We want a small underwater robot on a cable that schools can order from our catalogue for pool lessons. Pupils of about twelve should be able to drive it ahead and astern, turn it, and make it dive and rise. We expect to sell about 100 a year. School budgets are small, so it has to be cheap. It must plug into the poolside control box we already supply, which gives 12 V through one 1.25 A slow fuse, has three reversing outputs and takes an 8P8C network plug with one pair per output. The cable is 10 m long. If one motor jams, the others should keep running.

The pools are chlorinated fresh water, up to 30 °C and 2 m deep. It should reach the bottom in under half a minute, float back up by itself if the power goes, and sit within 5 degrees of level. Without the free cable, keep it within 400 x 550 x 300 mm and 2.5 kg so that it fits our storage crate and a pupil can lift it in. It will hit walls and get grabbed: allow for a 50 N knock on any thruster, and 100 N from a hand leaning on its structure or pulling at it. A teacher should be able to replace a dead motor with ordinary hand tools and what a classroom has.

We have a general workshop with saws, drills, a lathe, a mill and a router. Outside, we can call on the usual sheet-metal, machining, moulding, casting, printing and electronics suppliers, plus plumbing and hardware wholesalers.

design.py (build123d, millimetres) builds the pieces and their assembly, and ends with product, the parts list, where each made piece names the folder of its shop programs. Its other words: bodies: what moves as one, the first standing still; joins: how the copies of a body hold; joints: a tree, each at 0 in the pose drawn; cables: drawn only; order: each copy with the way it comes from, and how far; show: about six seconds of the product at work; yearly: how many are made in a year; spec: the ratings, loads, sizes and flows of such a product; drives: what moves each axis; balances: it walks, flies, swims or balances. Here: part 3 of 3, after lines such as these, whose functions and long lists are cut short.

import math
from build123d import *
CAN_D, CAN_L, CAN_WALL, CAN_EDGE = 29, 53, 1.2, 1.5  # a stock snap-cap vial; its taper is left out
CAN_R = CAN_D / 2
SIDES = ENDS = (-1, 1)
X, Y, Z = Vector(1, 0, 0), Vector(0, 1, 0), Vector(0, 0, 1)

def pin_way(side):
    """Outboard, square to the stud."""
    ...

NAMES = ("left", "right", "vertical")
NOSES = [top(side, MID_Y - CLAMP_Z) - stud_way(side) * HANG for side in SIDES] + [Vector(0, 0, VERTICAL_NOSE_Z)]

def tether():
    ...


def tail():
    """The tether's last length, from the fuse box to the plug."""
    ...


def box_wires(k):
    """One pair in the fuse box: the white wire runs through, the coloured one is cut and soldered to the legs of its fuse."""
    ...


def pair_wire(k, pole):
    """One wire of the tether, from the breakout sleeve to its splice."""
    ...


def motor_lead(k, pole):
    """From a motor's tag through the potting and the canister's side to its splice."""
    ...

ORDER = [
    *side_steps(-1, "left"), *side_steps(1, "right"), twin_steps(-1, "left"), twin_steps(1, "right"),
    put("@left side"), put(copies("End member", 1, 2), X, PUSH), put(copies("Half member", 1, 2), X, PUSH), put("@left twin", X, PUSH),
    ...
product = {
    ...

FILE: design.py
    # One rail: 12 V, 7 A from the poolside supply, through one 1.25 A slow fuse in the console, which is a cabinet of its own and is left out.
    # Each motor lies between the commons of two changeover switches there; let go, both of its leads meet one pole and it stops.
    #   left motor:     joystick switches 1 and 2, plug pins 3 and 6, Resettable fuse-1, green pair,  Splice-1 and Splice-2, 0.33 A, 0.9 A stalled
    #   right motor:    joystick switches 3 and 4, plug pins 4 and 5, Resettable fuse-2, blue pair,   Splice-3 and Splice-4, 0.33 A, 0.9 A stalled
    #   vertical motor: dive and rise buttons,     plug pins 1 and 2, Resettable fuse-3, orange pair, Splice-5 and Splice-6, 0.33 A, 0.9 A stalled
    # Each resettable fuse (0.75 ohms) holds 0.36 A at 30 C. One jammed motor draws 12 / (10.9 + 1.7 + 0.75) = 0.9 A and trips its own within
    # half a minute, with the winding under 70 C; the other two run on, and it resets once the control is let go.
    # The console's fuse passes three running motors (1 A) and opens on a short; each 24 AWG wire bears 2 A. The brown pair is spare.
    # The vehicle has no board, brake, encoder or sensor.
    # The tether is 10 m long (1.7 ohms a loop); its first 1.8 m are drawn
    "cables": [tail(), *[wire for k in range(len(NAMES)) for wire in box_wires(k)], tether(),
               *[run(k, pole) for k in range(len(NAMES)) for run in (pair_wire, motor_lead) for pole in SIDES]],
    "order": ORDER,
    "show": [
        {"move": {"left propeller": 1440, "right propeller": 1440}, "seconds": 1.5, "steady": True},
        {"move": {"left propeller": 2880, "right propeller": 0}, "seconds": 1.5, "steady": True},
        {"move": {"vertical propeller": -1440}, "seconds": 1.5, "steady": True},
        {"move": {"left propeller": 1440, "right propeller": -1440, "vertical propeller": 0}, "seconds": 1.5, "steady": True},
    ],
    "spec": {
        "grams": 1700 + 50,
        "volts": 12, "watts": 15,
        "loads": [  # knocks on the thrusters, one of them sideways on the nose, and a hand that pulls at the tube or leans on a rail
            {"on": "Canister-1", "newtons": 50, "way": [0, 1, 0]}, {"on": "Canister-3", "newtons": 50, "way": [1, 0, 0]},
            {"on": "Canister-2", "newtons": 50, "way": list(pin_way(1)), "at": list(NOSES[1] - pin_way(1) * CAN_R - Y * CAN_EDGE)},
            {"on": "Grey tube-1", "newtons": 100, "way": [0, 0, -1]}, {"on": "Right top rail-1", "newtons": 100, "way": [0, 0, -1]}]},
}
